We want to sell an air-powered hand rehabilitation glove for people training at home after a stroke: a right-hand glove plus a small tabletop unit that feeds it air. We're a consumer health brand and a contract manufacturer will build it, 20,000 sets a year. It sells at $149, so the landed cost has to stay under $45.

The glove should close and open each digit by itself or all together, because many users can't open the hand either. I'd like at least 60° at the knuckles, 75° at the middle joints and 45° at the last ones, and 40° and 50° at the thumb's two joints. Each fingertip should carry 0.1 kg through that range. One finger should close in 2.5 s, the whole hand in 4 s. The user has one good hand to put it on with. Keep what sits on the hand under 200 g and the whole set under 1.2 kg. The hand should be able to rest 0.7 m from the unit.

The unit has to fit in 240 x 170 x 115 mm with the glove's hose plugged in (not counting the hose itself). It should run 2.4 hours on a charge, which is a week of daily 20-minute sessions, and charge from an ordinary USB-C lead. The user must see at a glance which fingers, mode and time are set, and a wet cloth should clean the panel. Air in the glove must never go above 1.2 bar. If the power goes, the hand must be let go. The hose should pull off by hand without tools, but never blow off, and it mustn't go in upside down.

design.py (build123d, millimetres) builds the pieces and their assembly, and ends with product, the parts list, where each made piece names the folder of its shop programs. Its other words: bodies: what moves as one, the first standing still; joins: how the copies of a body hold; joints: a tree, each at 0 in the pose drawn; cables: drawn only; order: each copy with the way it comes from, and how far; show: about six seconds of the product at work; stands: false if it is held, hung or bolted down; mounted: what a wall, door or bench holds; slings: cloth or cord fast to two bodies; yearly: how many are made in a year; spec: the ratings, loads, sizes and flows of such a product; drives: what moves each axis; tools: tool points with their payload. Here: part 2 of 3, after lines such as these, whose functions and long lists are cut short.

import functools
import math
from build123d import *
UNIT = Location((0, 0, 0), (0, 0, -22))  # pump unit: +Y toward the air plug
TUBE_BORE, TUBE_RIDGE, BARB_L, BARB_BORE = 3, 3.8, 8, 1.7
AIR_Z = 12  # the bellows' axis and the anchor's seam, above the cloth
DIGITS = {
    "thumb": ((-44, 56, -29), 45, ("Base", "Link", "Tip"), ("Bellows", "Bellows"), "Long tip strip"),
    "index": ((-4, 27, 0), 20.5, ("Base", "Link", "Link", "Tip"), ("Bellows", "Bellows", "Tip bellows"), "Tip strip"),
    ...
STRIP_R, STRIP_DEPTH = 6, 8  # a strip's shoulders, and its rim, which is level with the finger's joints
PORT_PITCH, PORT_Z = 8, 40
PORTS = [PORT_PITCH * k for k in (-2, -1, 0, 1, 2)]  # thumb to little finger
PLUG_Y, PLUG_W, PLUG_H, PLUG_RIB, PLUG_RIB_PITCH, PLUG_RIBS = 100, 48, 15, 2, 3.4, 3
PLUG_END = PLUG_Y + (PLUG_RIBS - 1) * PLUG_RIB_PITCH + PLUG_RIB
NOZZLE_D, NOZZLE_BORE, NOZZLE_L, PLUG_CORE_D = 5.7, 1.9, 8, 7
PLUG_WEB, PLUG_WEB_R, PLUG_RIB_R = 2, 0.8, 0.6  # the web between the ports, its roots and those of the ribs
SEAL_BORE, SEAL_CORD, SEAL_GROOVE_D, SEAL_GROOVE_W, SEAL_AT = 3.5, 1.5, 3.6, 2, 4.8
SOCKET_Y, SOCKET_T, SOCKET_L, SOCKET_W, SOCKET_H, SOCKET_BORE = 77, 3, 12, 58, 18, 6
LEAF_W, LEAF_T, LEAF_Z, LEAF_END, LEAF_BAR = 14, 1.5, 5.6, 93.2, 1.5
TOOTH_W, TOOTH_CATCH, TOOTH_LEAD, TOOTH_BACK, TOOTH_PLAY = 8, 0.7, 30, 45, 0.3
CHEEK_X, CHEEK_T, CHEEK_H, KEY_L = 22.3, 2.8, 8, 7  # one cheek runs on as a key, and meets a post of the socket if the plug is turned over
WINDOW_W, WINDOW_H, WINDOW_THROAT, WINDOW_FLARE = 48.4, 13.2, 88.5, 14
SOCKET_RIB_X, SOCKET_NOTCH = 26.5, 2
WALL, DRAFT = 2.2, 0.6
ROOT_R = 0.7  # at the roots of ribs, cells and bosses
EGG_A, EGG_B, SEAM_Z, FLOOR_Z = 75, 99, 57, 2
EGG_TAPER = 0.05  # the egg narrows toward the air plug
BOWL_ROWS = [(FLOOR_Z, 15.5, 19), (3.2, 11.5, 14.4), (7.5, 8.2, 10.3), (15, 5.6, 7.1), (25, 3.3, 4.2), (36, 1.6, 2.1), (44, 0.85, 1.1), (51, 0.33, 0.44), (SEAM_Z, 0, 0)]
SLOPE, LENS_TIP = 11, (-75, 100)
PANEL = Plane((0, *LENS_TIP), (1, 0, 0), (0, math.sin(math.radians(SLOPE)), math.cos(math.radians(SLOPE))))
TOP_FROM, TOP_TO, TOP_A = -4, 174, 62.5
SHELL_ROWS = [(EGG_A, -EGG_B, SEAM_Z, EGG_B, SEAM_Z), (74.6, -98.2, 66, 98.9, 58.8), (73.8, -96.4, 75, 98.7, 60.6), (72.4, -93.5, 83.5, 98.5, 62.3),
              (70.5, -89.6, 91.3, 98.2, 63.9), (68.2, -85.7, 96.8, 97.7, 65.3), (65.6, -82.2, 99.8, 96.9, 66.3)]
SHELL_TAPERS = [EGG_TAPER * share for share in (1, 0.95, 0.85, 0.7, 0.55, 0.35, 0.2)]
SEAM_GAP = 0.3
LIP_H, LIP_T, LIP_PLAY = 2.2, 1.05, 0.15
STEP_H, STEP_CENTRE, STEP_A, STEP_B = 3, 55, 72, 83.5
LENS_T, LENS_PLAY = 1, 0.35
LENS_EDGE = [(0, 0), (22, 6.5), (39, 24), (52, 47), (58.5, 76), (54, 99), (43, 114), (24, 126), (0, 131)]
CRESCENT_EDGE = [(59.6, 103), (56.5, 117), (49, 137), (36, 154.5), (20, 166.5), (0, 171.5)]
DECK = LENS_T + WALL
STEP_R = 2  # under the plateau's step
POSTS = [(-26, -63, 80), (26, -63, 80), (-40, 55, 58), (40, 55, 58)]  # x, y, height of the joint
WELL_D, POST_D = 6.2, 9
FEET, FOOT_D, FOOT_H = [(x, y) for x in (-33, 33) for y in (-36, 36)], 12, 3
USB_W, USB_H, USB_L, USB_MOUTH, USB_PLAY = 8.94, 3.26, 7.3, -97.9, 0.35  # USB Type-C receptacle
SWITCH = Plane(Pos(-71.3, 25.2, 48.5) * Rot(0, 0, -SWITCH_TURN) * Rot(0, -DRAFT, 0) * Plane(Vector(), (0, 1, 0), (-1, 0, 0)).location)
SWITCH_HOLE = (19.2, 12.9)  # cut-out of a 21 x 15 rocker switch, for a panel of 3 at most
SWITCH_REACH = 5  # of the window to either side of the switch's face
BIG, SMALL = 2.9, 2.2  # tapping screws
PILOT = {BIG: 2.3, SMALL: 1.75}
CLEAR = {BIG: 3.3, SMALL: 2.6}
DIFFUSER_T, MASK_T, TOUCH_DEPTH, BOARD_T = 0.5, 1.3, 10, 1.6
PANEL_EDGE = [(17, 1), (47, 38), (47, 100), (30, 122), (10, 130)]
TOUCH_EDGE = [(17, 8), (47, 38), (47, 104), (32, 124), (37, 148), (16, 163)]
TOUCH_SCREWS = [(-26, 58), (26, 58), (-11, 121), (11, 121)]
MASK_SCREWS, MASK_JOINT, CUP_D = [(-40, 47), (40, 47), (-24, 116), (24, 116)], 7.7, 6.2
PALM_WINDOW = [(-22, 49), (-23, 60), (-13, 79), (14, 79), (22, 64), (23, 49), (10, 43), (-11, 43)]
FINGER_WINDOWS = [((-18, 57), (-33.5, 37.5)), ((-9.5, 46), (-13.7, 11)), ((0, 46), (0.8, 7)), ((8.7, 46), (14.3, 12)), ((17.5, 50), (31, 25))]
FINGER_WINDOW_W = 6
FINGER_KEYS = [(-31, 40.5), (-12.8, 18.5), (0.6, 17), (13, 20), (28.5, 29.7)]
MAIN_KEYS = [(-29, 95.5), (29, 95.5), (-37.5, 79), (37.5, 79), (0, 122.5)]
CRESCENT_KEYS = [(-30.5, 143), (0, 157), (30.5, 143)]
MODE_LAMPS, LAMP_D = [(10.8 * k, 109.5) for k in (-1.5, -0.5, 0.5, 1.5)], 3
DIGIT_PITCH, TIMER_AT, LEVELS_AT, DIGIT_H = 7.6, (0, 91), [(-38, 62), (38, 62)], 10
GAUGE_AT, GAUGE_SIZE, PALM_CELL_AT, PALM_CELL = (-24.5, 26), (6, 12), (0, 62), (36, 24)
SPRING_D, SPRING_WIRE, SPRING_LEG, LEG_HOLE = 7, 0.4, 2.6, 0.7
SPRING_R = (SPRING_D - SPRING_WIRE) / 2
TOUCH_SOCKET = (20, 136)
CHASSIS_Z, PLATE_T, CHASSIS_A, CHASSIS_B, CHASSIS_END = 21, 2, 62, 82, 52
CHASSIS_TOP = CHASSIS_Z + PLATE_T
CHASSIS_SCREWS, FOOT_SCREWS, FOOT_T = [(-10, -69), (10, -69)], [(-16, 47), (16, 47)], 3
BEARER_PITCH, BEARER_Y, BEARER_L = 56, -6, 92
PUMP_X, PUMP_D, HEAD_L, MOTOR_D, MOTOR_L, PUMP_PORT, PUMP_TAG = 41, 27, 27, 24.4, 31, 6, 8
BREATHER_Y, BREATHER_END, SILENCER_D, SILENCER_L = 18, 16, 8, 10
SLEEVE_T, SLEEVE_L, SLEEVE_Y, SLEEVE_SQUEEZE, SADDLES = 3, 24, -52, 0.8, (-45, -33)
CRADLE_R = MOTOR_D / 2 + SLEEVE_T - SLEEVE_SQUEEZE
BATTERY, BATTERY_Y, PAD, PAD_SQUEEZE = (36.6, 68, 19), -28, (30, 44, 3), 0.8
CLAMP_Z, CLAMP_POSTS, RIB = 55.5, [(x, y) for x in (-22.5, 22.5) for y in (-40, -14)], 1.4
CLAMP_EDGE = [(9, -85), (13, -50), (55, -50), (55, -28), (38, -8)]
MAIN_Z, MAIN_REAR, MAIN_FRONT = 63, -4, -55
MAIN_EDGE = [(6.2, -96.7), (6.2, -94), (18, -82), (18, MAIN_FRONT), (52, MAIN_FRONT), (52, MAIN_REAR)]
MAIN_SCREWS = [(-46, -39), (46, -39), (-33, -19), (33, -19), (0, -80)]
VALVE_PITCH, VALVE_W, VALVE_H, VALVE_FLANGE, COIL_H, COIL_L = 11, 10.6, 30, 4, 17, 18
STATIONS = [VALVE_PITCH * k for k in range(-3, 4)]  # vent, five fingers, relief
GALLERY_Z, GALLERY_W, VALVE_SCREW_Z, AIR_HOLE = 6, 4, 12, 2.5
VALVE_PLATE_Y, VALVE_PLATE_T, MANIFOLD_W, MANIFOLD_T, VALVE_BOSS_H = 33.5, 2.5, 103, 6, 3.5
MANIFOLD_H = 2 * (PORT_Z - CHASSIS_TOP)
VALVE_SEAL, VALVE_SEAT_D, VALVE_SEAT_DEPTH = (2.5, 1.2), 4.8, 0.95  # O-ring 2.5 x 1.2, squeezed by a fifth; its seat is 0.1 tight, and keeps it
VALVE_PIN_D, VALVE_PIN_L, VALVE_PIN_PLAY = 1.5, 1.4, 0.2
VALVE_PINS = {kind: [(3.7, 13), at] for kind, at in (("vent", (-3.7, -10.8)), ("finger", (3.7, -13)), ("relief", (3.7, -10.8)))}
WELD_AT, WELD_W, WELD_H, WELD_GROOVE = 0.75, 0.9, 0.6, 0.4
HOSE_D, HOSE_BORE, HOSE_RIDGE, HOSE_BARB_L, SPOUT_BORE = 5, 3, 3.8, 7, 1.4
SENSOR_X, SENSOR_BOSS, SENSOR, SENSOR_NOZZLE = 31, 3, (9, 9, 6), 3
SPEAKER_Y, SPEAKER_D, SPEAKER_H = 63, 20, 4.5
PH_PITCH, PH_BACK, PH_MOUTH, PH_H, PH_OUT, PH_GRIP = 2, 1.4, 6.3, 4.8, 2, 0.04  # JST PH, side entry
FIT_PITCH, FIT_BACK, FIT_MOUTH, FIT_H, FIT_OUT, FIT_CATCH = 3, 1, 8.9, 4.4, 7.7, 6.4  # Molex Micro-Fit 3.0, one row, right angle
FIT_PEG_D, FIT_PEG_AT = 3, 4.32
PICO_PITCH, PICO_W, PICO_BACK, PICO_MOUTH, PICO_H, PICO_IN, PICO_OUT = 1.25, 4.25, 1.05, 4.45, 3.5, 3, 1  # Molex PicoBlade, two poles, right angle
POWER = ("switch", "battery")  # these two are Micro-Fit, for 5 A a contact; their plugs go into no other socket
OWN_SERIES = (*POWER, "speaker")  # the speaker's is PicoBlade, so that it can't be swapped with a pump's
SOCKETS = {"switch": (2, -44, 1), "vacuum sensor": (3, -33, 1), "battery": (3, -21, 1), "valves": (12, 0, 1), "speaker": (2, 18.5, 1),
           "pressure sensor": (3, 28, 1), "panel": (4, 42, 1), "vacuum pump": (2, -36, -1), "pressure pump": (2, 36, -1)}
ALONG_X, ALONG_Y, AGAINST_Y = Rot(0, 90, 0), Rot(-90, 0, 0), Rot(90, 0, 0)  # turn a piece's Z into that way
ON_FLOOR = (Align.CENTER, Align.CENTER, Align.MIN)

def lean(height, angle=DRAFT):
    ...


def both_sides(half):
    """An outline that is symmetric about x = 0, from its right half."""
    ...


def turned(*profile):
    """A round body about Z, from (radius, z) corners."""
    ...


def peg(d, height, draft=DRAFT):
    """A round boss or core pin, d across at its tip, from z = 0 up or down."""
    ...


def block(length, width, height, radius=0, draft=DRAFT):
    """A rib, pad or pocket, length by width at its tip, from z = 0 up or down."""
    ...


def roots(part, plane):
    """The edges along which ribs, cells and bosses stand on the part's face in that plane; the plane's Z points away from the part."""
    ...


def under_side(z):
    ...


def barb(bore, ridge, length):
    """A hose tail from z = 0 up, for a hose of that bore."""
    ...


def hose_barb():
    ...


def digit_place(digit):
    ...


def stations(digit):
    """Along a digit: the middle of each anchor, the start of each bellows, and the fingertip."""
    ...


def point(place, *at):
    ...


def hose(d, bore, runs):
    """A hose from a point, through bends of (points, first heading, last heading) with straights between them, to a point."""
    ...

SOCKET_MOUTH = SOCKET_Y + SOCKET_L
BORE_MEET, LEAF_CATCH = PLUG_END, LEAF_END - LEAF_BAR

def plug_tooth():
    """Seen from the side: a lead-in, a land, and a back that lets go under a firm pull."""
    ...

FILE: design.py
@functools.cache
def make_air_plug():
    """Five nozzles with O-ring grooves, three grip ribs, two teeth and a key; the ports lie along Y on z = 0."""
    tip, groove = SOCKET_MOUTH - NOZZLE_L, SOCKET_MOUTH - SEAL_AT
    with BuildPart() as plug:
        for k in range(PLUG_RIBS):
            with Locations((0, PLUG_Y + PLUG_RIB / 2 + k * PLUG_RIB_PITCH, 0)):
                for height in (PLUG_H / 2, -PLUG_H / 2):
                    add(block(PLUG_W, PLUG_RIB - 0.2, height, 0.7))
        with BuildSketch(Plane.XZ.offset(-SOCKET_MOUTH)) as section:
            Rectangle(2 * CHEEK_X, PLUG_WEB)
            with Locations(*[(x, 0) for x in PORTS]):
                Circle(PLUG_CORE_D / 2)
            fillet(section.vertices().filter_by(lambda corner: abs(corner.X) < CHEEK_X), PLUG_WEB_R)
        extrude(amount=PLUG_END - PLUG_RIB / 2 - SOCKET_MOUTH, dir=(0, 1, 0))
        flanks = [face for face in plug.faces().filter_by(GeomType.PLANE) if abs(face.normal_at().Y) > 0.9 and PLUG_Y - 1 < face.center().Y < PLUG_END - 1]
        fillet([edge for face in flanks for edge in face.edges() if abs(edge.center().Z) < PLUG_CORE_D / 2 + 0.1 and abs(edge.center().X) < CHEEK_X + 0.1], PLUG_RIB_R)
        with Locations(*[Pos(x, 0, 0) * ALONG_Y for x in PORTS]):
            add(turned((0, tip), (NOZZLE_D / 2 - 0.5, tip), (NOZZLE_D / 2, tip + 1), (NOZZLE_D / 2, groove - SEAL_GROOVE_W / 2), (SEAL_GROOVE_D / 2, groove - SEAL_GROOVE_W / 2),
                       (SEAL_GROOVE_D / 2, groove + SEAL_GROOVE_W / 2), (NOZZLE_D / 2, groove + SEAL_GROOVE_W / 2), (NOZZLE_D / 2, SOCKET_MOUTH), (0, SOCKET_MOUTH)))
        with Locations(*[Pos(x, PLUG_END - PLUG_RIB / 2, 0) * ALONG_Y for x in PORTS]):
            add(barb(TUBE_BORE, TUBE_RIDGE, BARB_L + PLUG_RIB / 2))
        for x, start in ((-CHEEK_X, SOCKET_MOUTH), (CHEEK_X, SOCKET_MOUTH - KEY_L)):
            with Locations((x, (start + PLUG_Y + 1) / 2, 0)):
                for height in (CHEEK_H / 2, -CHEEK_H / 2):
                    add(block(CHEEK_T, PLUG_Y + 1 - start, height, 0.8))
        seams = plug.edges().filter_by(Axis.Y).filter_by(lambda edge: abs(abs(edge.center().X) - CHEEK_X + CHEEK_T / 2) < 0.1 and abs(edge.center().Z) < PLUG_WEB)
        fillet(seams, PLUG_WEB / 4)
        with BuildPart():
            with BuildSketch(Plane.YZ):
                Polygon(*plug_tooth(), align=None)
                mirror(about=Plane.XZ)
            extrude(amount=TOOTH_W, both=True)
            with Locations((0, SOCKET_MOUTH, 0)):
                add(block(TOOTH_W, PLUG_W, PLUG_H / 2) + block(TOOTH_W, PLUG_W, -PLUG_H / 2), mode=Mode.INTERSECT)
        with Locations(*[Pos(x, 0, 0) * ALONG_Y for x in PORTS]):
            add(plug_bore(), mode=Mode.SUBTRACT)
    return plug.part


def plug_bore():
    tip, end = SOCKET_MOUTH - NOZZLE_L, PLUG_END + BARB_L
    return turned((0, tip), (NOZZLE_BORE / 2, tip), (SPOUT_BORE / 2, BORE_MEET), (SPOUT_BORE / 2, end), (0, end))


def leaf_window():
    """Takes the plug's teeth, through both leaves."""
    start = SOCKET_L + 0.1
    return Pos(0, 0, start) * Box(TOOTH_W + 2 * TOOTH_PLAY, SOCKET_H, LEAF_CATCH - SOCKET_Y - start, align=ON_FLOOR, mode=Mode.PRIVATE)


@functools.cache
def make_air_socket():
    """Stands in two slots of the bowl; Z points out of the housing"""
    with BuildPart() as socket:
        with BuildSketch():
            RectangleRounded(SOCKET_W, SOCKET_H, 0.5)
            with Locations((0, SOCKET_H / 2)), GridLocations(2 * SOCKET_RIB_X, 0, 2, 1):
                Rectangle(1.6, 2 * SOCKET_NOTCH, mode=Mode.SUBTRACT)
        extrude(amount=SOCKET_T)
        with Locations(*[(x, 0, SOCKET_T) for x in PORTS]):
            add(peg(PORT_PITCH + 0.6, SOCKET_L - SOCKET_T))
        with Locations(*[Pos(x, 0, 0) * Rot(180, 0, 0) for x in PORTS]):
            add(hose_barb())
        with Locations(*[(x, 0, 0) for x in PORTS]):
            add(turned((0, -HOSE_BARB_L), (SPOUT_BORE / 2, -HOSE_BARB_L), (SPOUT_BORE / 2 + 0.1, SOCKET_T), (SOCKET_BORE / 2 - 0.05, SOCKET_T), (SOCKET_BORE / 2 + 0.03, SOCKET_L - 0.8),
                       (SOCKET_BORE / 2 + 0.3, SOCKET_L), (0, SOCKET_L)), mode=Mode.SUBTRACT)
        with Locations((-CHEEK_X, 0, SOCKET_T)):
            add(block(CHEEK_T - 0.8, CHEEK_H - 2, KEY_L, 0.5))
        with Locations((0, 0, SOCKET_T)), GridLocations(0, 2 * LEAF_Z + LEAF_T, 1, 2):
            add(block(LEAF_W, LEAF_T - lean(LEAF_END - SOCKET_Y - SOCKET_T), LEAF_END - SOCKET_Y - SOCKET_T, 0.3))
        add(leaf_window(), mode=Mode.SUBTRACT)
    return socket.part


# ================================================================ housing
def oval(a, y0, z0, y1, z1, taper=EGG_TAPER):
    """An egg's outline of half width a, from a front point to a rear one."""
    front, rear = Vector(0, y0, z0), Vector(0, y1, z1)
    turns = [math.radians(angle) for angle in range(0, 360, 20)]
    points = [(front + rear) / 2 + (rear - front) / 2 * math.cos(t) + Vector(a * math.sin(t) * (1 - taper * math.cos(t)), 0, 0) for t in turns]
    return Wire([Edge.make_spline(points, periodic=True, parameters=list(range(len(points) + 1)))])


def seam_ring(outer, inner, z0, z1):
    """A band round the seam, between two insets."""
    edge = lambda inset: oval(EGG_A - inset, inset - EGG_B, z0, EGG_B - inset, z0)
    with BuildPart() as ring:
        extrude(Face(edge(outer), [edge(inner)]), amount=z1 - z0, dir=(0, 0, 1))
    return ring.part


@functools.cache
def bowl_body(inset=0):
    """The bowl's outside, or what lies so far inside it."""
    ovals = []
    for before, (z, da, db), after in zip([None, *BOWL_ROWS], BOWL_ROWS, [*BOWL_ROWS[1:], None]):
        slant = math.atan2(before[1] - after[1], after[0] - before[0]) if before and after else math.radians(80 if after else 0)
        z += inset * math.sin(slant) + (1 if inset and not after else 0)
        a, b = EGG_A - da - inset * math.cos(slant), EGG_B - db - inset * math.cos(slant)
        ovals.append(oval(a, -b, z, b, z))
    return Solid.make_loft(ovals)


def air_window():
    """Its ends flare outward, and lead the plug in"""
    with BuildPart() as window:
        for y in (WINDOW_THROAT - 2, EGG_B + 1):
            with BuildSketch(Plane.XZ.offset(-y)), Locations((0, PORT_Z)):
                RectangleRounded(*[size + 2 * (y - WINDOW_THROAT) * lean(1, angle) for size, angle in ((WINDOW_W, WINDOW_FLARE), (WINDOW_H, DRAFT))], 1)
        loft(ruled=True)
    return window.part


def switch_window():
    """The rocker's cut-out, square to its face; it has the standard size in the middle of the wall."""
    inside = 2 * lean(SWITCH_REACH - WALL / 2, 2 * DRAFT)
    return SWITCH.offset(SWITCH_REACH) * block(SWITCH_HOLE[0] - inside, SWITCH_HOLE[1] - inside, -2 * SWITCH_REACH, draft=2 * DRAFT)


@functools.cache
def make_lower_bowl():
    floor = FLOOR_Z + WALL
    with BuildPart() as bowl:
        add(bowl_body())
        add(bowl_body(WALL), mode=Mode.SUBTRACT)
        add(seam_ring(WALL - LIP_T, WALL - 0.08, SEAM_Z - 0.01, SEAM_Z + LIP_H))
        for x, y, top in POSTS:
            with Locations((x, y, floor - 0.6)):
                add(peg(POST_D, top - floor + 0.6, draft=0.5))
        with BuildPart():  # bosses, speaker ring, the chassis' bearers and the air socket's ribs
            with Locations(*[(x, y, FLOOR_Z) for x, y in CHASSIS_SCREWS + FOOT_SCREWS]):
                add(peg(2 * BIG, CHASSIS_Z - FLOOR_Z))
            with Locations((0, SPEAKER_Y, FLOOR_Z)):
                add(peg(SPEAKER_D + 3, WALL + 2.5))
            with Locations((0, BEARER_Y, FLOOR_Z)), GridLocations(BEARER_PITCH, 0, 2, 1):
                add(block(1.1, BEARER_L, CHASSIS_Z - FLOOR_Z, draft=0.5))
            with Locations((0, SOCKET_Y + SOCKET_T, FLOOR_Z)), GridLocations(2 * SOCKET_RIB_X, 0, 2, 1):
                add(block(1, 26, PORT_Z + SOCKET_H / 2 - 2 - FLOOR_Z, draft=0.5))
            add(bowl_body(WALL / 2), mode=Mode.INTERSECT)
        with Locations((0, SOCKET_Y + SOCKET_T / 2, SEAM_Z)):
            add(block(SOCKET_W, SOCKET_T + 0.2, PORT_Z - SOCKET_H / 2 + SOCKET_NOTCH - SEAM_Z, draft=0.5), mode=Mode.SUBTRACT)
        for x, y, top in POSTS:
            with Locations((x, y, 0)):
                add(peg(WELL_D, top - PLATE_T, draft=0.5), mode=Mode.SUBTRACT)
            with Locations((x, y, top)):
                Cylinder(CLEAR[BIG] / 2, 3 * PLATE_T, mode=Mode.SUBTRACT)
        with Locations(*[(x, y, CHASSIS_Z) for x, y in CHASSIS_SCREWS + FOOT_SCREWS]):
            add(peg(PILOT[BIG] - 0.1, floor - CHASSIS_Z), mode=Mode.SUBTRACT)
        with Locations((0, SPEAKER_Y, floor)):
            Cylinder(SPEAKER_D / 2 + 0.15, 3, align=ON_FLOOR, mode=Mode.SUBTRACT)
        with BuildSketch(Plane.XY.offset(FLOOR_Z)):  # speaker grille and air slots
            with Locations((0, SPEAKER_Y)), GridLocations(3.2, 0, 4, 1):
                SlotOverall(11, 1.5, rotation=90)
            with GridLocations(4, 0, 9, 1):
                SlotOverall(26, 1.8, rotation=90)
        extrude(amount=WALL + 0.5, mode=Mode.SUBTRACT)
        with Locations(*[(x, y, FOOT_H) for x, y in FEET]):
            Cylinder(FOOT_D / 2 + 0.3, 2, align=(Align.CENTER, Align.CENTER, Align.MAX), mode=Mode.SUBTRACT)
        with BuildPart():  # the switch's pad runs up to the seam
            with BuildSketch(SWITCH) as pad:
                Polygon((-11.2, 8.2), (-11.8, -10), (11.8, -10), (11.2, 8.2), align=None)
            extrude(amount=-5)
            add(bowl_body(WALL / 2), mode=Mode.SUBTRACT)
            split(bisect_by=Plane.XY.offset(SEAM_Z), keep=Keep.BOTTOM)
        extrude(pad.sketch, amount=1, dir=SWITCH.z_dir, mode=Mode.SUBTRACT)
        add([air_window(), switch_window()], mode=Mode.SUBTRACT)
    return bowl.part


def on_panel(x, v, depth=0):
    return PANEL.from_local_coords((x, v, -depth))


def key_field(depth, inset):
    """All that lies above the crescent's floor, behind the plateau's sloping step."""
    with BuildPart() as field:
        with Locations(PANEL.location * Pos(0, STEP_CENTRE, -depth)):
            Box(200, 140, 12, align=(Align.CENTER, Align.MIN, Align.MIN))
        with BuildPart(mode=Mode.SUBTRACT):
            for rise in (0, 12):
                with BuildSketch(PANEL.offset(rise - depth)):
                    with Locations((0, STEP_CENTRE)):
                        Ellipse(STEP_A - inset - rise, STEP_B - inset - rise)
            loft(ruled=True)
    return field.part


@functools.cache
def shell_room(share=1.0):
    """The room inside the upper shell; with a share under 1 it reaches into the wall."""
    wall, ovals = WALL * share, []
    for k, (a, y0, z0, y1, z1) in enumerate(SHELL_ROWS):
        slant, drop = (1, 1.02, 1.05, 1.1, 1.2, 1.4, 1.6)[k], k == 0
        ovals.append(oval(a - wall * (1 + slant) / 2, y0 + wall * slant, z0 - drop, y1 - wall, z1 - drop, SHELL_TAPERS[k]))
    with BuildPart() as room:
        add(Solid.make_loft(ovals))
        split(bisect_by=PANEL.offset(-LENS_T - wall), keep=Keep.BOTTOM)
        add(key_field(STEP_H + LENS_T + wall, wall * 0.2), mode=Mode.SUBTRACT)
    return room.part


def rounded_room():
    """The upper shell's room, with a radius of half the wall where the deck meets the flank"""
    with BuildPart() as room:
        add(shell_room())
        step, flank = room.faces().filter_by(GeomType.BSPLINE).sort_by(SortBy.AREA)
        fillet([edge for edge in step.edges() if edge not in flank.edges()], STEP_R)
        flank = room.faces().filter_by(GeomType.BSPLINE).sort_by(SortBy.AREA)[-1]
        fillet([edge for edge in flank.edges() if edge.bounding_box().min.Z > SEAM_Z], WALL / 2)
    return room.part


def lens_outline(play=0):
    with BuildSketch() as outline:
        with BuildLine():
            Spline(*[(x - play * x / 59, v - play * (v - 65) / 65) for x, v in both_sides(LENS_EDGE)], periodic=True)
        make_face()
    return outline.sketch


def crescent_outline(play=0):
    with BuildSketch() as outline:
        with BuildLine():
            edge = [(x - play * x / 60, v - play * (v - 100) / 70) for x, v in both_sides([(60.5, 92), *CRESCENT_EDGE])]
            Spline(*edge)
            Line(edge[0], edge[-1])
        make_face()
        with Locations((0, STEP_CENTRE)):
            Ellipse(STEP_A + 0.6 + play, STEP_B + 0.6 + play, mode=Mode.SUBTRACT)
        fillet(outline.vertices().group_by(Axis.Y)[0], 1 - play)
    return outline.sketch


def display_windows():
    with BuildSketch() as windows:
        with Locations(TIMER_AT):
            RectangleRounded(4 * DIGIT_PITCH, DIGIT_H, 1)
        with Locations(*LEVELS_AT):
            RectangleRounded(DIGIT_PITCH, DIGIT_H, 1)
    return windows.sketch


def lamp_windows():
    """The lit hand, the battery gauge and the four mode lamps."""
    with BuildSketch() as windows:
        Polygon(*PALM_WINDOW[::-1], align=None)
        fillet(windows.vertices(), 8)
        for root, tip in FINGER_WINDOWS:
            SlotCenterPoint(((root[0] + tip[0]) / 2, (root[1] + tip[1]) / 2), tip, FINGER_WINDOW_W)
        with Locations(GAUGE_AT):
            RectangleRounded(*GAUGE_SIZE, 1)
        with Locations(*MODE_LAMPS):
            Circle(LAMP_D / 2)
    return windows.sketch


USB_Z, USB_BAY_W = MAIN_Z + BOARD_T + USB_H / 2, 14


def usb_window():
    return Pos(0, -EGG_B - 1, USB_Z) * AGAINST_Y * block(USB_W + 2 * USB_PLAY, USB_H + 2 * USB_PLAY, -5.5, 1.8)


def deck_height(y, depth):
    return LENS_TIP[1] - (y - LENS_TIP[0]) * math.tan(math.radians(SLOPE)) - depth / math.cos(math.radians(SLOPE))


@functools.cache
def make_upper_shell():
    front, rear = on_panel(0, TOP_FROM), on_panel(0, TOP_TO)
    with BuildPart() as shell:
        add(Solid.make_loft([*(oval(*row, taper) for row, taper in zip(SHELL_ROWS, SHELL_TAPERS)), oval(TOP_A, front.Y, front.Z, rear.Y, rear.Z, 0)]))
        add(key_field(STEP_H, 0), mode=Mode.SUBTRACT)
        add(rounded_room(), mode=Mode.SUBTRACT)
        add(seam_ring(-1, 5, SEAM_Z - 1, SEAM_Z + SEAM_GAP), mode=Mode.SUBTRACT)
        add(seam_ring(WALL - LIP_T - LIP_PLAY, 5, SEAM_Z, SEAM_Z + LIP_H), mode=Mode.SUBTRACT)
        for outline, depth in ((lens_outline(), LENS_T), (crescent_outline(), STEP_H + LENS_T)):
            extrude(PANEL.offset(-depth) * outline, amount=LENS_T + 0.3, dir=(0, 0, 1), mode=Mode.SUBTRACT)
        for outline in (display_windows(), lamp_windows()):
            extrude(PANEL.offset(-LENS_T + 0.1) * outline, amount=WALL + 0.3, dir=(0, 0, -1), mode=Mode.SUBTRACT)
        with BuildPart(mode=Mode.SUBTRACT):  # the wall is thinner at the charging socket, so that a plug goes right in
            with Locations((0, -EGG_B, SEAM_Z)):
                add(block(USB_BAY_W, 12, USB_Z + USB_H - SEAM_Z))
            add(shell_room(0.47), mode=Mode.INTERSECT)
        add(usb_window(), mode=Mode.SUBTRACT)
        for x, y, joint in POSTS:
            root = deck_height(y, DECK + STEP_H * (y > 0))
            with Locations((x, y, root + 0.9)):
                add(peg(2 * BIG + 0.2, joint - root - 0.9))
            with Locations((x, y, joint)):
                add(peg(PILOT[BIG] - 0.1, root - joint), mode=Mode.SUBTRACT)
        root = deck_height(SOCKET_Y, DECK + STEP_H) + 0.5
        with Locations((0, SOCKET_Y + SOCKET_T / 2, root)), GridLocations(2 * SOCKET_RIB_X, 0, 2, 1):  # they hold the air socket down
            add(block(RIB, SOCKET_T, PORT_Z + SOCKET_H / 2 + 0.3 - root))
        for depth in (DECK, DECK + STEP_H):
            fillet([edge for edge in roots(shell, -PANEL.offset(-depth)) if edge.length < math.pi * POST_D], ROOT_R)
        reach = (MASK_JOINT - DECK) / math.cos(math.radians(SLOPE))
        with Locations(*[on_panel(x, v, MASK_JOINT) + Vector(0, 0, reach + 1) for x, v in MASK_SCREWS]):
            add(peg(2 * SMALL, -reach - 1))
        with Locations(*[on_panel(x, v, MASK_JOINT) for x, v in MASK_SCREWS]):
            add(peg(PILOT[SMALL] - 0.1, reach + 1.2), mode=Mode.SUBTRACT)
    return shell.part


def make_main_lens():
    with BuildPart() as lens:
        extrude(lens_outline(LENS_PLAY), amount=LENS_T, dir=(0, 0, 1))
    return lens.part


def make_crescent_lens():
    with BuildPart() as lens:
        extrude(crescent_outline(LENS_PLAY), amount=LENS_T, dir=(0, 0, 1))
    return lens.part


# ================================================================ touch panel
def panel_plate(half, depth):
    """An outline in the panel's plane, with room for the housing's posts and a hole at each of the mask's screws."""
    with BuildSketch() as plate:
        Polygon(*both_sides(half), align=None)
        fillet(plate.vertices(), 3)
        with Locations(*[(x, PANEL.to_local_coords(Vector(x, y, deck_height(y, depth))).Y) for x, y, _ in POSTS]):
            Circle(5.2, mode=Mode.SUBTRACT)
        with Locations(*MASK_SCREWS):
            Circle(CUP_D / 2 + 0.2, mode=Mode.SUBTRACT)
    return plate.sketch


def make_diffuser():
    with BuildPart() as film:
        with BuildSketch():
            add(panel_plate([(x + 1, v) for x, v in PANEL_EDGE], DECK))
            add(display_windows(), mode=Mode.SUBTRACT)
        extrude(amount=DIFFUSER_T)
    return film.part


MASK_H = TOUCH_DEPTH - DECK - DIFFUSER_T
CELL_WALL, SPRING_CELL = 1, SPRING_D + 1


def mask_joint():
    """The plane on which a cup meets its boss."""
    return Plane((0, 0, TOUCH_DEPTH - MASK_JOINT), z_dir=(0, -math.sin(math.radians(SLOPE)), math.cos(math.radians(SLOPE))))


def mask_cup():
    """Goes over one of the shell's upright bosses: its floor slants in the mask, and lies level in the housing."""
    joint = mask_joint()
    with BuildPart() as cup:
        with Locations((0, 0, MASK_H)):
            add(peg(CUP_D + 2 * CELL_WALL + 0.1, -MASK_H))
        split(bisect_by=joint.offset(-MASK_T))
        add(split(Pos(0, 0, MASK_H) * peg(CUP_D, -MASK_H), joint, mode=Mode.PRIVATE), mode=Mode.SUBTRACT)
        fillet(roots(cup, joint), CELL_WALL / 2)
        with Locations((0, 0.1, 0)):
            Hole(CLEAR[SMALL] / 2 + 0.1)
    return cup.part


@functools.cache
def make_light_mask():
    """Carries the touch board; each display and lamp shines up a cell of its own."""
    under = MASK_H - MASK_T
    boxes = [(TIMER_AT, 4 * DIGIT_PITCH + 1, DIGIT_H + 4), *[(at, DIGIT_PITCH + 1, DIGIT_H + 4) for at in LEVELS_AT], (GAUGE_AT, *GAUGE_SIZE), (PALM_CELL_AT, *PALM_CELL)]
    rounds = [*[(at, SPRING_CELL) for at in FINGER_KEYS], *[(at, LAMP_D + 1) for at in MODE_LAMPS]]
    with BuildPart() as mask:
        extrude(Pos(0, 0, under) * panel_plate(PANEL_EDGE, DECK + 1), amount=MASK_T, dir=(0, 0, 1))
        for at, length, width in boxes:
            with Locations((*at, under)):
                add(block(length + 2 * CELL_WALL + 0.2, width + 2 * CELL_WALL + 0.2, -under, 1.5))
        for at, d in rounds:
            with Locations((*at, under)):
                add(peg(d + 2 * CELL_WALL + 0.2, -under))
        for at, length, width in boxes:
            with Locations(at):
                add(block(length, width, MASK_H, 0.5), mode=Mode.SUBTRACT)
        for at, d in rounds + [(at, SPRING_CELL) for at in MAIN_KEYS]:
            with Locations(at):
                add(peg(d, MASK_H), mode=Mode.SUBTRACT)
        with Locations(*[(x, v, under) for x, v in TOUCH_SCREWS]):
            add(peg(2 * SMALL, -under))
        with Locations(*TOUCH_SCREWS):
            add(peg(PILOT[SMALL] - 0.1, MASK_H - 0.9), mode=Mode.SUBTRACT)
        with Locations(*MASK_SCREWS):
            add(mask_cup())
        fillet(roots(mask, under_side(under)), ROOT_R)
    return mask.part


def touch_blank():
    """The touch board's routed outline."""
    with BuildPart() as board:
        extrude(panel_plate(TOUCH_EDGE, TOUCH_DEPTH + BOARD_T / 2), amount=BOARD_T, dir=(0, 0, 1))
        with Locations(*TOUCH_SCREWS):
            Hole(CLEAR[SMALL] / 2)
    return board.part


def make_touch_board():
    with BuildPart() as board:
        add(touch_blank())
        with Locations(*[(x, v + SPRING_R) for x, v in FINGER_KEYS + MAIN_KEYS + CRESCENT_KEYS]):
            Hole(LEG_HOLE / 2)
    return board.part


def make_touch_spring(length):
    """Its last turn ends in a leg, which is soldered in a plated hole."""
    with BuildPart() as spring:
        Cylinder(SPRING_D / 2, length, align=ON_FLOOR)
        Hole(SPRING_D / 2 - SPRING_WIRE)
        with Locations((0, SPRING_R)):
            Cylinder(SPRING_WIRE / 2 - 0.01, SPRING_LEG, align=(Align.CENTER, Align.CENTER, Align.MAX))
    return spring.part


# ================================================================ chassis and air circuit
def pump_rooms():
    return [Pos(x, SLEEVE_Y, PORT_Z) * ALONG_Y * Solid.make_cylinder(CRADLE_R, SLEEVE_L) for x in (-PUMP_X, PUMP_X)]


@functools.cache
def make_chassis():
    post = CLAMP_Z - CHASSIS_TOP
    with BuildPart() as chassis:
        with BuildSketch(Plane.XY.offset(CHASSIS_Z)):
            Ellipse(CHASSIS_A, CHASSIS_B)
            with Locations((0, CHASSIS_END)):
                Rectangle(2 * CHASSIS_A, CHASSIS_B, align=(Align.CENTER, Align.MIN), mode=Mode.SUBTRACT)
            with Locations(*[(x, y) for x, y, _ in POSTS]):
                Circle(POST_D / 2 + 1.5, mode=Mode.SUBTRACT)
            with Locations(*[(x * 1.15, y * 1.08) for x, y, _ in POSTS[:2]]):
                Circle(POST_D / 2 + 2, mode=Mode.SUBTRACT)
            with Locations((0, 20)), GridLocations(22, 0, 3, 1):  # vents under the valves' coils
                SlotOverall(16, 6, mode=Mode.SUBTRACT)
            with Locations((0, BREATHER_Y)), GridLocations(2 * PUMP_X, 0, 2, 1):
                Circle(SILENCER_D / 2 + 1, mode=Mode.SUBTRACT)
        extrude(amount=PLATE_T)
        with Locations(*[(side * (PUMP_X - 2.5), y, CHASSIS_TOP) for side in (-1, 1) for y in SADDLES]):
            add(block(21, RIB, 11))
        add(pump_rooms(), mode=Mode.SUBTRACT)
        with Locations((0, BATTERY_Y, CHASSIS_TOP)), GridLocations(0, BATTERY[1] + RIB + 0.6, 1, 2):
            add(block(12, RIB, 6))
        with Locations(*[(x, y, CHASSIS_TOP) for x, y in CLAMP_POSTS]):
            add(peg(2 * BIG + 0.4, post))
        with Locations(*[(x, y, CLAMP_Z) for x, y in CLAMP_POSTS]):
            add(peg(PILOT[BIG] - 0.1, -9), mode=Mode.SUBTRACT)
        with Locations(*[(x, y, CHASSIS_Z) for x, y in CLAMP_POSTS]):
            add(peg(3.4, post - 8.5), mode=Mode.SUBTRACT)
        with Locations(*[(x, y, CHASSIS_TOP) for x, y in CHASSIS_SCREWS]):
            add(peg(2 * BIG + 0.4, FOOT_T))
        with Locations(*[(x, y, CHASSIS_TOP + FOOT_T) for x, y in CHASSIS_SCREWS + FOOT_SCREWS]):
            add(peg(CLEAR[BIG], -PLATE_T - FOOT_T), mode=Mode.SUBTRACT)
    return chassis.part


@functools.cache
def make_pump_clamp():
    """Presses on the pumps' sleeves and the battery's pad, and carries the main board."""
    top = CLAMP_Z + PLATE_T
    with BuildPart() as clamp:
        with BuildSketch(Plane.XY.offset(CLAMP_Z)) as plan:
            Polygon(*both_sides(CLAMP_EDGE), align=None)
            fillet(plan.vertices(), 3)
        extrude(amount=PLATE_T)
        with Locations(*[(x, y, CLAMP_Z) for x in (-PUMP_X, PUMP_X) for y in SADDLES]):
            add(block(26, RIB, -10))
        add(pump_rooms(), mode=Mode.SUBTRACT)
        with Locations((0, BATTERY_Y, CLAMP_Z)), GridLocations(0, 14, 1, 3):
            add(block(PAD[0] - 2, RIB, CHASSIS_TOP + BATTERY[2] + PAD[2] - PAD_SQUEEZE - CLAMP_Z))
        with Locations(*[(x, y, top) for x, y in MAIN_SCREWS]):
            add(peg(2 * SMALL + 0.4, MAIN_Z - top))
        fillet(roots(clamp, under_side(CLAMP_Z)) + roots(clamp, Plane.XY.offset(top)), ROOT_R)
        with Locations(*[(x, y, MAIN_Z) for x, y in MAIN_SCREWS]):
            add(peg(PILOT[SMALL] - 0.1, top - MAIN_Z - 0.6), mode=Mode.SUBTRACT)
        with Locations(*[(x, y, top) for x, y in CLAMP_POSTS]):
            Hole(CLEAR[BIG] / 2, PLATE_T)
    return clamp.part


def main_blank():
    """The main board's routed outline."""
    with BuildPart() as board:
        with BuildSketch() as plan:
            Polygon(*both_sides(MAIN_EDGE), align=None)
            fillet(plan.vertices(), 1)
            with Locations(*MAIN_SCREWS):
                Circle(CLEAR[SMALL] / 2, mode=Mode.SUBTRACT)
        extrude(amount=BOARD_T)
    return board.part


def make_main_board():
    with BuildPart() as board:
        add(main_blank())
        with Locations(*[point(socket_place(name), 0, FIT_PEG_AT, -MAIN_Z) for name in POWER]):
            Hole(FIT_PEG_D / 2)
    return board.part


SLEEVE_WRAP = 356


def make_pump_sleeve():
    with BuildPart() as sleeve:
        with BuildSketch(Plane.XZ):
            with Locations((MOTOR_D / 2, 0)):
                Rectangle(SLEEVE_T, SLEEVE_L, align=Align.MIN)
        revolve(axis=Axis.Z, revolution_arc=SLEEVE_WRAP)
    return sleeve.part


def make_battery_pad():
    with BuildPart() as pad:
        with BuildSketch():
            RectangleRounded(*PAD[:2], 2)
        extrude(amount=PAD[2])
    return pad.part


# The manifold's pieces lie with Z toward the air socket and Y downward: the pressure gallery is at -Y, the vacuum gallery at +Y.
INLET_X = PUMP_X + PUMP_PORT
MANIFOLD_H_BODY = 2 * GALLERY_Z + GALLERY_W + 3

GALLERY_DEPTH = MANIFOLD_T - PLATE_T
VALVE_SCREWS = [(x, y) for x in STATIONS for y in (-VALVE_SCREW_Z, VALVE_SCREW_Z)]
SENSOR_PORTS = [(-SENSOR_X, GALLERY_Z), (SENSOR_X, -GALLERY_Z)]
MANIFOLD_PINS = [(-INLET_X, -GALLERY_Z), (INLET_X, GALLERY_Z)]
VALVE_PORTS = {"vent": (0, GALLERY_Z), "finger": (-GALLERY_Z, 0, GALLERY_Z), "relief": (-GALLERY_Z, 0)}
VALVE_ROW = list(zip(STATIONS, ("vent", *["finger"] * len(PORTS), "relief")))
PLATE_PORTS = [(x, y) for x, kind in VALVE_ROW for y in VALVE_PORTS[kind]]
PLATE_PINS = [(x + across, y) for x, kind in VALVE_ROW for across, y in VALVE_PINS[kind]]
# Each gallery is a run along the valves and a leg to its pump's inlet: middle, length and width.
GALLERIES = [part for side in (-1, 1) for part in (((side * 6.5, -side * GALLERY_Z), 2 * INLET_X + GALLERY_W - 13, GALLERY_W),
                                                   ((side * INLET_X, -side * GALLERY_Z / 2), GALLERY_W - 0.4, GALLERY_Z + GALLERY_W - 0.4))]


def weld_lines(width):
    """A closed band round each gallery and each outlet."""
    with BuildSketch() as bands:
        for grow, mode in ((WELD_AT + width / 2, Mode.ADD), (WELD_AT - width / 2, Mode.SUBTRACT)):
            for at, length, across in GALLERIES:
                with Locations(at):
                    Rectangle(length + 2 * grow, across + 2 * grow, mode=mode)
            with Locations(*[(x, 0) for x in STATIONS]):
                Circle(AIR_HOLE / 2 + grow, mode=mode)
    return bands.sketch


@functools.cache
def make_manifold():
    """Two galleries, which the valve plate closes, and an outlet between them for each finger."""
    with BuildPart() as manifold:
        add(block(MANIFOLD_W - 1, MANIFOLD_H_BODY - 0.2, MANIFOLD_T, 2))
        for at, length, across in GALLERIES:
            with Locations(at):
                add(block(length, across, GALLERY_DEPTH, 1), mode=Mode.SUBTRACT)
        extrude(weld_lines(WELD_W), amount=WELD_H, dir=(0, 0, -1), taper=25)  # the ridges that melt in the weld
        with Locations((0, 0, 0)), GridLocations(VALVE_PITCH, 0, 8, 1):  # coring
            add(block(5, 4.6, GALLERY_DEPTH, 1), mode=Mode.SUBTRACT)
        with Locations(*[(x * (INLET_X - 5.5) / INLET_X, y, 0) for x, y in MANIFOLD_PINS]):
            add(block(4, GALLERY_W, GALLERY_DEPTH, 1), mode=Mode.SUBTRACT)
        with Locations(*MANIFOLD_PINS):
            add(peg(3.1, GALLERY_DEPTH), mode=Mode.SUBTRACT)
        with Locations(*[(x, 0, MANIFOLD_T) for x in STATIONS[1:-1]]):
            add(hose_barb())
        with Locations(*[(x, 0, 0) for x in STATIONS]):
            add(peg(SPOUT_BORE, MANIFOLD_T + HOSE_BARB_L), mode=Mode.SUBTRACT)
        with Locations(*[(x, y, MANIFOLD_T) for x, y in SENSOR_PORTS]):
            add(peg(SENSOR_NOZZLE + 2.6, SENSOR_BOSS))
        with Locations(*[(x, y, MANIFOLD_T + SENSOR_BOSS) for x, y in SENSOR_PORTS]):
            add(peg(SENSOR_NOZZLE + 0.05, -SENSOR_BOSS - PLATE_T), mode=Mode.SUBTRACT)
    return manifold.part


@functools.cache
def make_valve_plate():
    """Carries the valves and the pumps' two inlets; it stands on two slotted feet."""
    reach = CHASSIS_END - VALVE_PLATE_Y - VALVE_PLATE_T
    with BuildPart() as plate:
        with BuildSketch():
            RectangleRounded(MANIFOLD_W, MANIFOLD_H, 2)
            with Locations(*PLATE_PORTS):
                Circle(AIR_HOLE / 2, mode=Mode.SUBTRACT)
        extrude(amount=VALVE_PLATE_T)
        with Locations(*PLATE_PORTS):
            add(peg(VALVE_SEAT_D, VALVE_SEAT_DEPTH), mode=Mode.SUBTRACT)
        with Locations(*PLATE_PINS):
            add(peg(VALVE_PIN_D + VALVE_PIN_PLAY, VALVE_PIN_L + VALVE_PIN_PLAY), mode=Mode.SUBTRACT)
        extrude(Pos(0, 0, VALVE_PLATE_T) * weld_lines(WELD_W + 0.1), amount=WELD_GROOVE, dir=(0, 0, -1), mode=Mode.SUBTRACT)
        with Locations(*[(x, y, VALVE_PLATE_T) for x, y in VALVE_SCREWS]):
            add(peg(2 * SMALL, VALVE_BOSS_H))
        with Locations(*[(x, y, 0) for x, y in VALVE_SCREWS]):
            add(peg(PILOT[SMALL] - 0.1, VALVE_PLATE_T + VALVE_BOSS_H), mode=Mode.SUBTRACT)
        with Locations(*[(x, y, VALVE_PLATE_T) for x, y in MANIFOLD_PINS]):
            add(peg(2.9, 2.5))
        with Locations(*[Pos(x, 0, 0) * Rot(180, 0, 0) for x in (-INLET_X, INLET_X)]):
            add(hose_barb())
        with Locations(*[(x, 0, VALVE_PLATE_T) for x in (-INLET_X, INLET_X)]):
            add(peg(SPOUT_BORE, -VALVE_PLATE_T - HOSE_BARB_L), mode=Mode.SUBTRACT)
        for x, y in FOOT_SCREWS:
            with Locations((x, (MANIFOLD_H - FOOT_T) / 2, VALVE_PLATE_T)):
                add(block(13, FOOT_T - 2 * lean(reach, 0.5), reach, draft=0.5))
            with Locations((x, (MANIFOLD_H - FOOT_T) / 2, VALVE_PLATE_T + reach)):
                add(block(CLEAR[BIG], 2 * FOOT_T, y - CLEAR[BIG] / 2 - CHASSIS_END), mode=Mode.SUBTRACT)
    return plate.part


# ================================================================ bought parts
def make_valve(kind):
    """A valve of 10 mm for a manifold, ports on z = 0; a finger valve is drawn at rest, open to the vacuum gallery."""
    with BuildPart() as valve:
        with Locations(Rot(180, 0, 0)):
            Box(VALVE_W, VALVE_H, VALVE_FLANGE, align=ON_FLOOR)
        with Locations(Pos(0, 0, -VALVE_FLANGE) * Rot(180, 0, 0)):
            if kind == "relief":
                Cylinder(VALVE_W / 2 - 0.5, COIL_L - 4, align=ON_FLOOR)
            else:
                Box(VALVE_W, COIL_H, COIL_L, align=ON_FLOOR)
        with GridLocations(0, 2 * VALVE_SCREW_Z, 1, 2):
            Hole(CLEAR[SMALL] / 2)
        with Locations(*[(0, y) for y in VALVE_PORTS[kind]]):
            Hole(AIR_HOLE / 2, VALVE_FLANGE)
        with Locations(*VALVE_PINS[kind]):
            Cylinder(VALVE_PIN_D / 2, VALVE_PIN_L, align=ON_FLOOR)
        chamfer(valve.edges().group_by(Axis.Z)[-1], 0.3)
        if kind == "finger":
            with Locations((0, GALLERY_Z / 2, -VALVE_FLANGE - 1)):
                Box(AIR_HOLE + 0.5, GALLERY_Z + AIR_HOLE + 0.5, 3, mode=Mode.SUBTRACT)
    return valve.part


def make_pump():
    """A diaphragm pump on a size 370 motor; its inlet and its outlet stand on z = 0."""
    back = -HEAD_L - MOTOR_L
    with BuildPart() as pump:
        with BuildSketch(Plane.XZ):
            Polygon((0, 0), (PUMP_D / 2 - 1, 0), (PUMP_D / 2, -1), (PUMP_D / 2, -HEAD_L), (MOTOR_D / 2, -HEAD_L), (MOTOR_D / 2, back + 1),
                    (MOTOR_D / 2 - 1, back), (3, back), (3, back - 1.5), (0, back - 1.5), align=None)
        revolve(axis=Axis.Z)
        with Locations((PUMP_PORT, 0), (0, PUMP_PORT)):
            add(hose_barb())
        with Locations((PUMP_PORT, 0, HOSE_BARB_L), (0, PUMP_PORT, HOSE_BARB_L)):
            Hole(0.9, HOSE_BARB_L + 3)
        with Locations((0, 0, back - 1)), PolarLocations(PUMP_TAG, 2, start_angle=45):
            Box(0.5, 2, 2)
    return pump.part


def make_silencer():
    """A porous body under a hose tail."""
    with BuildPart() as silencer:
        Cylinder(SILENCER_D / 2, SILENCER_L, align=(Align.CENTER, Align.CENTER, Align.MAX))
        add(hose_barb())
        with Locations((0, 0, HOSE_BARB_L)):
            Hole(0.9, HOSE_BARB_L + SILENCER_L - 2)
    return silencer.part


def make_breather_hose():
    """From a pump's free port down through the chassis, to the air slots of the bowl."""
    level, radius = PORT_Z - PUMP_PORT, BREATHER_Y - HOSE_BARB_L
    bend = [(0, HOSE_BARB_L + radius * math.sin(t), level - radius * (1 - math.cos(t))) for t in map(math.radians, range(0, 91, 15))]
    return hose(HOSE_D, HOSE_BORE, [(0, 0, level), (bend, (0, 1, 0), (0, 0, -1)), (0, BREATHER_Y, BREATHER_END)])


def make_pump_hose():
    with BuildPart() as tube:
        Cylinder(HOSE_D / 2, VALVE_PLATE_Y, align=ON_FLOOR)
        Hole(HOSE_BORE / 2)
    return tube.part


MANIFOLD_FACE = VALVE_PLATE_Y + VALVE_PLATE_T + WELD_H - WELD_GROOVE + MANIFOLD_T


def make_finger_hose(k):
    """From a valve's outlet to the socket, k places from the middle."""
    start, end, ahead = k * VALVE_PITCH, k * PORT_PITCH, (0, 1, 0)
    bend = [(start, MANIFOLD_FACE + HOSE_BARB_L, 0), (end, SOCKET_Y - HOSE_BARB_L, 0)]
    return hose(HOSE_D, HOSE_BORE, [(start, MANIFOLD_FACE, 0), (bend, ahead, ahead), (end, SOCKET_Y, 0)])


def make_sensor():
    with BuildPart() as sensor:
        Box(*SENSOR, align=ON_FLOOR)
        Cylinder(SENSOR_NOZZLE / 2, SENSOR_BOSS + 1, align=(Align.CENTER, Align.CENTER, Align.MAX))
    return sensor.part


def make_battery():
    with BuildPart() as pack:
        Box(*BATTERY, align=ON_FLOOR)
        fillet(pack.edges().filter_by(Axis.Y), 9)
    return pack.part


def make_speaker():
    with BuildPart() as speaker:
        Cylinder(SPEAKER_D / 2, SPEAKER_H - 2, align=ON_FLOOR)
        Cylinder(5.5, SPEAKER_H, align=ON_FLOOR)
        Cone(SPEAKER_D / 2 - 1.5, 4, 1.2, align=ON_FLOOR, mode=Mode.SUBTRACT)
    return speaker.part


def make_rocker_switch():
    with BuildPart() as switch:
        Box(21, 15, 2, align=ON_FLOOR)
        Box(19, 12.7, 11, align=(Align.CENTER, Align.CENTER, Align.MAX))
        with Locations((0, 0, -14)), GridLocations(7, 0, 2, 1):
            Box(0.8, 4.8, 6.2)
        with BuildSketch(Plane.XZ):
            with BuildLine():
                Polyline((-6.8, 4.6), (-7.5, 3.9), (-7.5, 2), (7.5, 2), (7.5, 4.7), (6.8, 5.4))
                ThreePointArc((6.8, 5.4), (0, 3.5), (-6.8, 4.6))
            make_face()
        extrude(amount=5, both=True)
    return switch.part


def make_usb_socket():
    with BuildPart() as socket:
        with BuildSketch(Plane.XZ):
            RectangleRounded(USB_W, USB_H, 1.3)
        extrude(amount=-USB_L)
        with BuildSketch(Plane.XZ):
            RectangleRounded(8.34, 2.56, 1.1)
            Rectangle(6.7, 0.7, mode=Mode.SUBTRACT)
        extrude(amount=-6.2, mode=Mode.SUBTRACT)
    return socket.part


def make_ph_socket(poles):
    """Its pins stand on the X axis, and its mouth faces +Y."""
    with BuildPart() as socket:
        with Locations((0, -PH_BACK, 0)):
            Box((poles + 1) * PH_PITCH, PH_BACK + PH_MOUTH, PH_H, align=(Align.CENTER, Align.MIN, Align.MIN))
        add(make_ph_plug(poles, PH_GRIP), mode=Mode.SUBTRACT)
    return socket.part


@functools.cache
def make_ph_plug(poles, less=0):
    with BuildPart() as plug:
        with Locations((0, PH_MOUTH, PH_H / 2)):
            Box((poles + 1) * PH_PITCH - 1.2 - less, 4.8, PH_H - 1.2 - less, align=(Align.CENTER, Align.MAX, Align.CENTER))
            Box((poles + 1) * PH_PITCH - 0.2, PH_OUT, PH_H - 0.3, align=(Align.CENTER, Align.MIN, Align.CENTER))
            Box(1.2, 4, PH_H / 2, align=(Align.CENTER, Align.MAX, Align.MIN))  # key
    return plug.part


def make_speaker_socket():
    """Its pins stand on the X axis, and its mouth faces +Y."""
    with BuildPart() as socket:
        with Locations((0, -PICO_BACK, 0)):
            Box(PICO_W, PICO_BACK + PICO_MOUTH, PICO_H, align=(Align.CENTER, Align.MIN, Align.MIN))
        add(make_speaker_plug(PH_GRIP), mode=Mode.SUBTRACT)
    return socket.part


def make_speaker_plug(less=0):
    with BuildPart() as plug:
        with Locations((0, PICO_MOUTH, PICO_H / 2)):
            Box(PICO_W - 1.2 - less, PICO_IN, PICO_H - 1.2 - less, align=(Align.CENTER, Align.MAX, Align.CENTER))
            Box(PICO_W, PICO_OUT, PICO_H - 0.3, align=(Align.CENTER, Align.MIN, Align.CENTER))
            Box(0.8, PICO_IN - 0.5, PICO_H / 2, align=(Align.CENTER, Align.MAX, Align.MIN))  # key
    return plug.part


def make_power_socket(poles):
    """Its pins stand on the X axis, and its mouth faces +Y; the ramp on its top takes the plug's latch."""
    with BuildPart() as socket:
        with Locations((0, -FIT_BACK, 0)):
            Box(poles * FIT_PITCH + 3.65, FIT_BACK + FIT_MOUTH, FIT_H, align=(Align.CENTER, Align.MIN, Align.MIN))
        with Locations((0, FIT_PEG_AT, 0)):
            Cylinder(FIT_PEG_D / 2 - 0.05, 3, align=(Align.CENTER, Align.CENTER, Align.MAX))
        with Locations((0, FIT_MOUTH, FIT_H / 2)), GridLocations(FIT_PITCH, 0, poles, 1):
            Box(2.55, 6.4, 2.55, align=(Align.CENTER, Align.MAX, Align.CENTER), mode=Mode.SUBTRACT)
        with BuildSketch(Plane.YZ):
            Polygon((FIT_CATCH, FIT_H), (FIT_MOUTH, FIT_H), (FIT_CATCH + 0.4, FIT_H + 1.2), (FIT_CATCH, FIT_H + 1.2), align=None)
        extrude(amount=0.7, both=True)
    return socket.part


def make_power_plug(poles):
    with BuildPart() as plug:
        with Locations((0, FIT_MOUTH, FIT_H / 2)):
            Box(poles * FIT_PITCH + 0.85, FIT_OUT, FIT_H, align=(Align.CENTER, Align.MIN, Align.CENTER))
            with GridLocations(FIT_PITCH, 0, poles, 1):
                Box(2.5, 6.3, 2.5, align=(Align.CENTER, Align.MAX, Align.CENTER))
        with BuildSketch(Plane.YZ), Locations((FIT_CATCH, FIT_H)):  # latch
            Polygon((-1.4, 2.2), (-1.4, 1.4), (-0.5, 0.6), (-0.1, 0.6), (-0.1, 1.3), (6.5, 1.3), (6.5, 0), (7.5, 0), (7.5, 1.3), (10, 1.3), (10, 2.2), align=None)
        extrude(amount=1.7, both=True)
    return plug.part


def make_screw(d, length):
    """A pan-head tapping screw, head on z = 0."""
    head, high = 1.9 * d, 0.83 * d
    with BuildPart() as screw:
        add(turned((0, -length), (0.1 * d, -length), (d / 2, 0.8 * d - length), (d / 2, 0), (head / 2, 0), (head / 2, 0.58 * high), (0.33 * head, high), (0, high)))
        with Locations((0, 0, high)), PolarLocations(0, 2, angular_range=180):
            Box(0.9 * d, 0.2 * d, high, mode=Mode.SUBTRACT)
    return screw.part


def make_o_ring(bore, cord):
    with BuildPart() as ring:
        Torus((bore + cord) / 2, cord / 2)
    return ring.part


def make_foot():
    with BuildPart() as foot:
        Cone(FOOT_D / 2 - 1, FOOT_D / 2, FOOT_H, align=(Align.CENTER, Align.CENTER, Align.MAX))
    return foot.part


# ================================================================ where the copies lie
def anchor_place(digit, k):
    return digit_place(digit) * Pos(stations(digit)[0][k], 0, 0)


def anchor_places(kind):
    return [anchor_place(digit, k) for digit in DIGITS for k, anchor in enumerate(DIGITS[digit][2]) if anchor == kind]


def fitting_places(kind):
    return [place * Pos(0, 0, AIR_Z) * ALONG_X for place in anchor_places(kind)]


def bellows_places(name):
    return [digit_place(digit) * Pos(x, 0, AIR_Z) * ALONG_X for digit in DIGITS for x, section in zip(stations(digit)[1], DIGITS[digit][3]) if section == name]


def socket_sizes(name):
    """Of a socket's series: its pitch, its mouth from the pins, how far its plug stands out, and its height."""
    if name in POWER:
        return FIT_PITCH, FIT_MOUTH, FIT_OUT, FIT_H
    return (PICO_PITCH, PICO_MOUTH, PICO_OUT, PICO_H) if name == "speaker" else (PH_PITCH, PH_MOUTH, PH_OUT, PH_H)


def socket_place(name):
    """A socket of the main board, in the pump unit."""
    _, x, facing = SOCKETS[name]
    mouth = socket_sizes(name)[1]
    return Location((x, (MAIN_REAR if facing > 0 else MAIN_FRONT) - facing * mouth, MAIN_Z + BOARD_T), (0, 0, 90 - 90 * facing))


def panel_place(depth, x=0, v=0):
    return UNIT * PANEL.location * Pos(x, v, -depth)


def socket_places(poles):
    return [UNIT * socket_place(name) for name in SOCKETS if SOCKETS[name][0] == poles and name not in OWN_SERIES] + [TOUCH_PLUG] * (poles == 4)


TIPS = {digit: digit_place(digit) * Pos(stations(digit)[2], 0, -STRIP_DEPTH) for digit in DIGITS}
TOUCH_PLUG = panel_place(TOUCH_DEPTH + BOARD_T, *TOUCH_SOCKET) * Rot(180, 0, 0)
PLATE = UNIT * Pos(0, VALVE_PLATE_Y, PORT_Z) * ALONG_Y
VALVES = [PLATE * Pos(x, 0, 0) for x in STATIONS]
MANIFOLD = UNIT * Pos(0, MANIFOLD_FACE - MANIFOLD_T, PORT_Z) * ALONG_Y
PUMPS = [UNIT * Pos(x, 0, PORT_Z) * ALONG_Y * Rot(0, 0, turn) for x, turn in ((-PUMP_X, 90), (PUMP_X, 0))]  # vacuum, pressure
UPSIDE_DOWN = Rot(180, 0, 0)
CASE_SCREWS = [UNIT * Pos(x, y, top - PLATE_T) * UPSIDE_DOWN for x, y, top in POSTS]
DECK_SCREWS = [UNIT * Pos(x, y, CHASSIS_TOP + FOOT_T) for x, y in CHASSIS_SCREWS + FOOT_SCREWS]
CLAMP_SCREWS = [UNIT * Pos(x, y, CLAMP_Z + PLATE_T) for x, y in CLAMP_POSTS]
BOARD_SCREWS = [*[UNIT * Pos(x, y, MAIN_Z + BOARD_T) for x, y in MAIN_SCREWS], *[panel_place(TOUCH_DEPTH + BOARD_T, x, v) * UPSIDE_DOWN for x, v in TOUCH_SCREWS]]

if __name__ == "__main__":
    big_screw, long_screw, small_screw, valve_screw = make_screw(BIG, 9.5), make_screw(BIG, 13), make_screw(SMALL, 6.5), make_screw(SMALL, 9.5)
    finger_valve, pump, sleeve, silencer, pump_hose = make_valve("finger"), make_pump(), make_pump_sleeve(), make_silencer(), make_pump_hose()
    inner_hose, outer_hose, breather_hose = make_finger_hose(1), make_finger_hose(2), make_breather_hose()
    sensor, o_ring, valve_seal, foot = make_sensor(), make_o_ring(SEAL_BORE, SEAL_CORD), make_o_ring(*VALVE_SEAL), make_foot()
    long_spring, short_spring = make_touch_spring(MASK_H), make_touch_spring(TOUCH_DEPTH - DECK - STEP_H)
    socket = {poles: make_ph_socket(poles) for poles in (2, 3, 4, 12)}
    hose_places = [UNIT * Pos(0, 0, PORT_Z) * Rot(0, turn, 0) for turn in (180, 0)]
    assembly = Compound(children=[
        UNIT * make_lower_bowl(),  # Lower bowl-1
        UNIT * make_upper_shell(),  # Upper shell-1
        panel_place(LENS_T) * make_main_lens(),  # Main lens-1
        panel_place(STEP_H + LENS_T) * make_crescent_lens(),  # Crescent lens-1
        panel_place(DECK + DIFFUSER_T) * make_diffuser(),  # Diffuser-1
        panel_place(TOUCH_DEPTH) * make_light_mask(),  # Light mask-1
        panel_place(TOUCH_DEPTH + BOARD_T) * make_touch_board(),  # Touch board-1
        *[panel_place(TOUCH_DEPTH, *at) * long_spring for at in FINGER_KEYS + MAIN_KEYS],  # Touch spring
        *[panel_place(TOUCH_DEPTH, *at) * short_spring for at in CRESCENT_KEYS],  # Short touch spring
        UNIT * SWITCH.location * make_rocker_switch(),  # Power switch-1
        UNIT * Pos(0, SPEAKER_Y, FLOOR_Z + WALL) * make_speaker(),  # Speaker-1
        *[UNIT * Pos(x, y, FOOT_H) * foot for x, y in FEET],  # Foot
        UNIT * make_chassis(),  # Chassis-1
        UNIT * make_pump_clamp(),  # Pump clamp-1
        *[place * pump for place in PUMPS],  # Pump
        *[place * Pos(0, 0, SLEEVE_Y) * sleeve for place in PUMPS],  # Pump sleeve
        *[UNIT * Pos(x, 0, 0) * breather_hose for x in (-PUMP_X, PUMP_X)],  # Breather hose
        *[UNIT * Pos(x, BREATHER_Y, BREATHER_END) * silencer for x in (-PUMP_X, PUMP_X)],  # Silencer
        *[UNIT * Pos(x, 0, PORT_Z) * ALONG_Y * pump_hose for x in (-INLET_X, INLET_X)],  # Pump hose
        UNIT * Pos(0, BATTERY_Y, CHASSIS_TOP) * make_battery(),  # Battery-1
        UNIT * Pos(0, BATTERY_Y, CHASSIS_TOP + BATTERY[2]) * make_battery_pad(),  # Battery pad-1
        PLATE * make_valve_plate(),  # Valve plate-1
        MANIFOLD * make_manifold(),  # Manifold-1
        *[PLATE * Pos(x, y, VALVE_SEAT_DEPTH / 2) * valve_seal for x, y in PLATE_PORTS],  # Valve seal
        VALVES[0] * make_valve("vent"),  # Vent valve-1
        *[place * finger_valve for place in VALVES[1:-1]],  # Finger valve
        VALVES[-1] * make_valve("relief"),  # Relief valve-1
        *[place * Pos(0, y, -VALVE_FLANGE) * UPSIDE_DOWN * valve_screw for place in VALVES for y in (-VALVE_SCREW_Z, VALVE_SCREW_Z)],  # Valve screw
        *[MANIFOLD * Pos(x, y, MANIFOLD_T + SENSOR_BOSS) * sensor for x, y in SENSOR_PORTS],  # Pressure sensor
        *[place * outer_hose for place in hose_places],  # Outer hose
        *[place * inner_hose for place in hose_places],  # Inner hose
        hose_places[1] * make_finger_hose(0),  # Middle hose-1
        UNIT * Pos(0, SOCKET_Y, PORT_Z) * ALONG_Y * make_air_socket(),  # Air socket-1
        UNIT * Pos(0, 0, MAIN_Z) * make_main_board(),  # Main board-1
        UNIT * Pos(0, USB_MOUTH, USB_Z) * make_usb_socket(),  # Charging socket-1
        UNIT * socket_place("switch") * make_power_socket(2),  # Switch socket-1
        UNIT * socket_place("battery") * make_power_socket(3),  # Battery socket-1
        UNIT * socket_place("switch") * make_power_plug(2),  # Switch plug-1
        UNIT * socket_place("battery") * make_power_plug(3),  # Battery plug-1
        UNIT * socket_place("speaker") * make_speaker_socket(),  # Speaker socket-1
        UNIT * socket_place("speaker") * make_speaker_plug(),  # Speaker plug-1
        *[place * socket[2] for place in socket_places(2)],  # Socket 2P
        *[place * socket[3] for place in socket_places(3)],  # Socket 3P
        *[place * socket[4] for place in socket_places(4)],  # Socket 4P
        *[place * socket[12] for place in socket_places(12)],  # Socket 12P
        *[place * make_ph_plug(2) for place in socket_places(2)],  # Plug 2P
        *[place * make_ph_plug(3) for place in socket_places(3)],  # Plug 3P
        *[place * make_ph_plug(4) for place in socket_places(4)],  # Plug 4P
        *[place * make_ph_plug(12) for place in socket_places(12)],  # Plug 12P
        *[place * big_screw for place in CASE_SCREWS],  # Case screw
        *[place * long_screw for place in DECK_SCREWS],  # Chassis screw
        *[place * big_screw for place in CLAMP_SCREWS],  # Clamp screw
        *[place * small_screw for place in BOARD_SCREWS],  # Board screw
        *[UNIT * Pos(on_panel(x, v, MASK_JOINT) - Vector(0, 0, MASK_T)) * UPSIDE_DOWN * small_screw for x, v in MASK_SCREWS],  # Mask screw
        UNIT * Pos(0, 0, PORT_Z) * make_air_plug(),  # Air plug-1
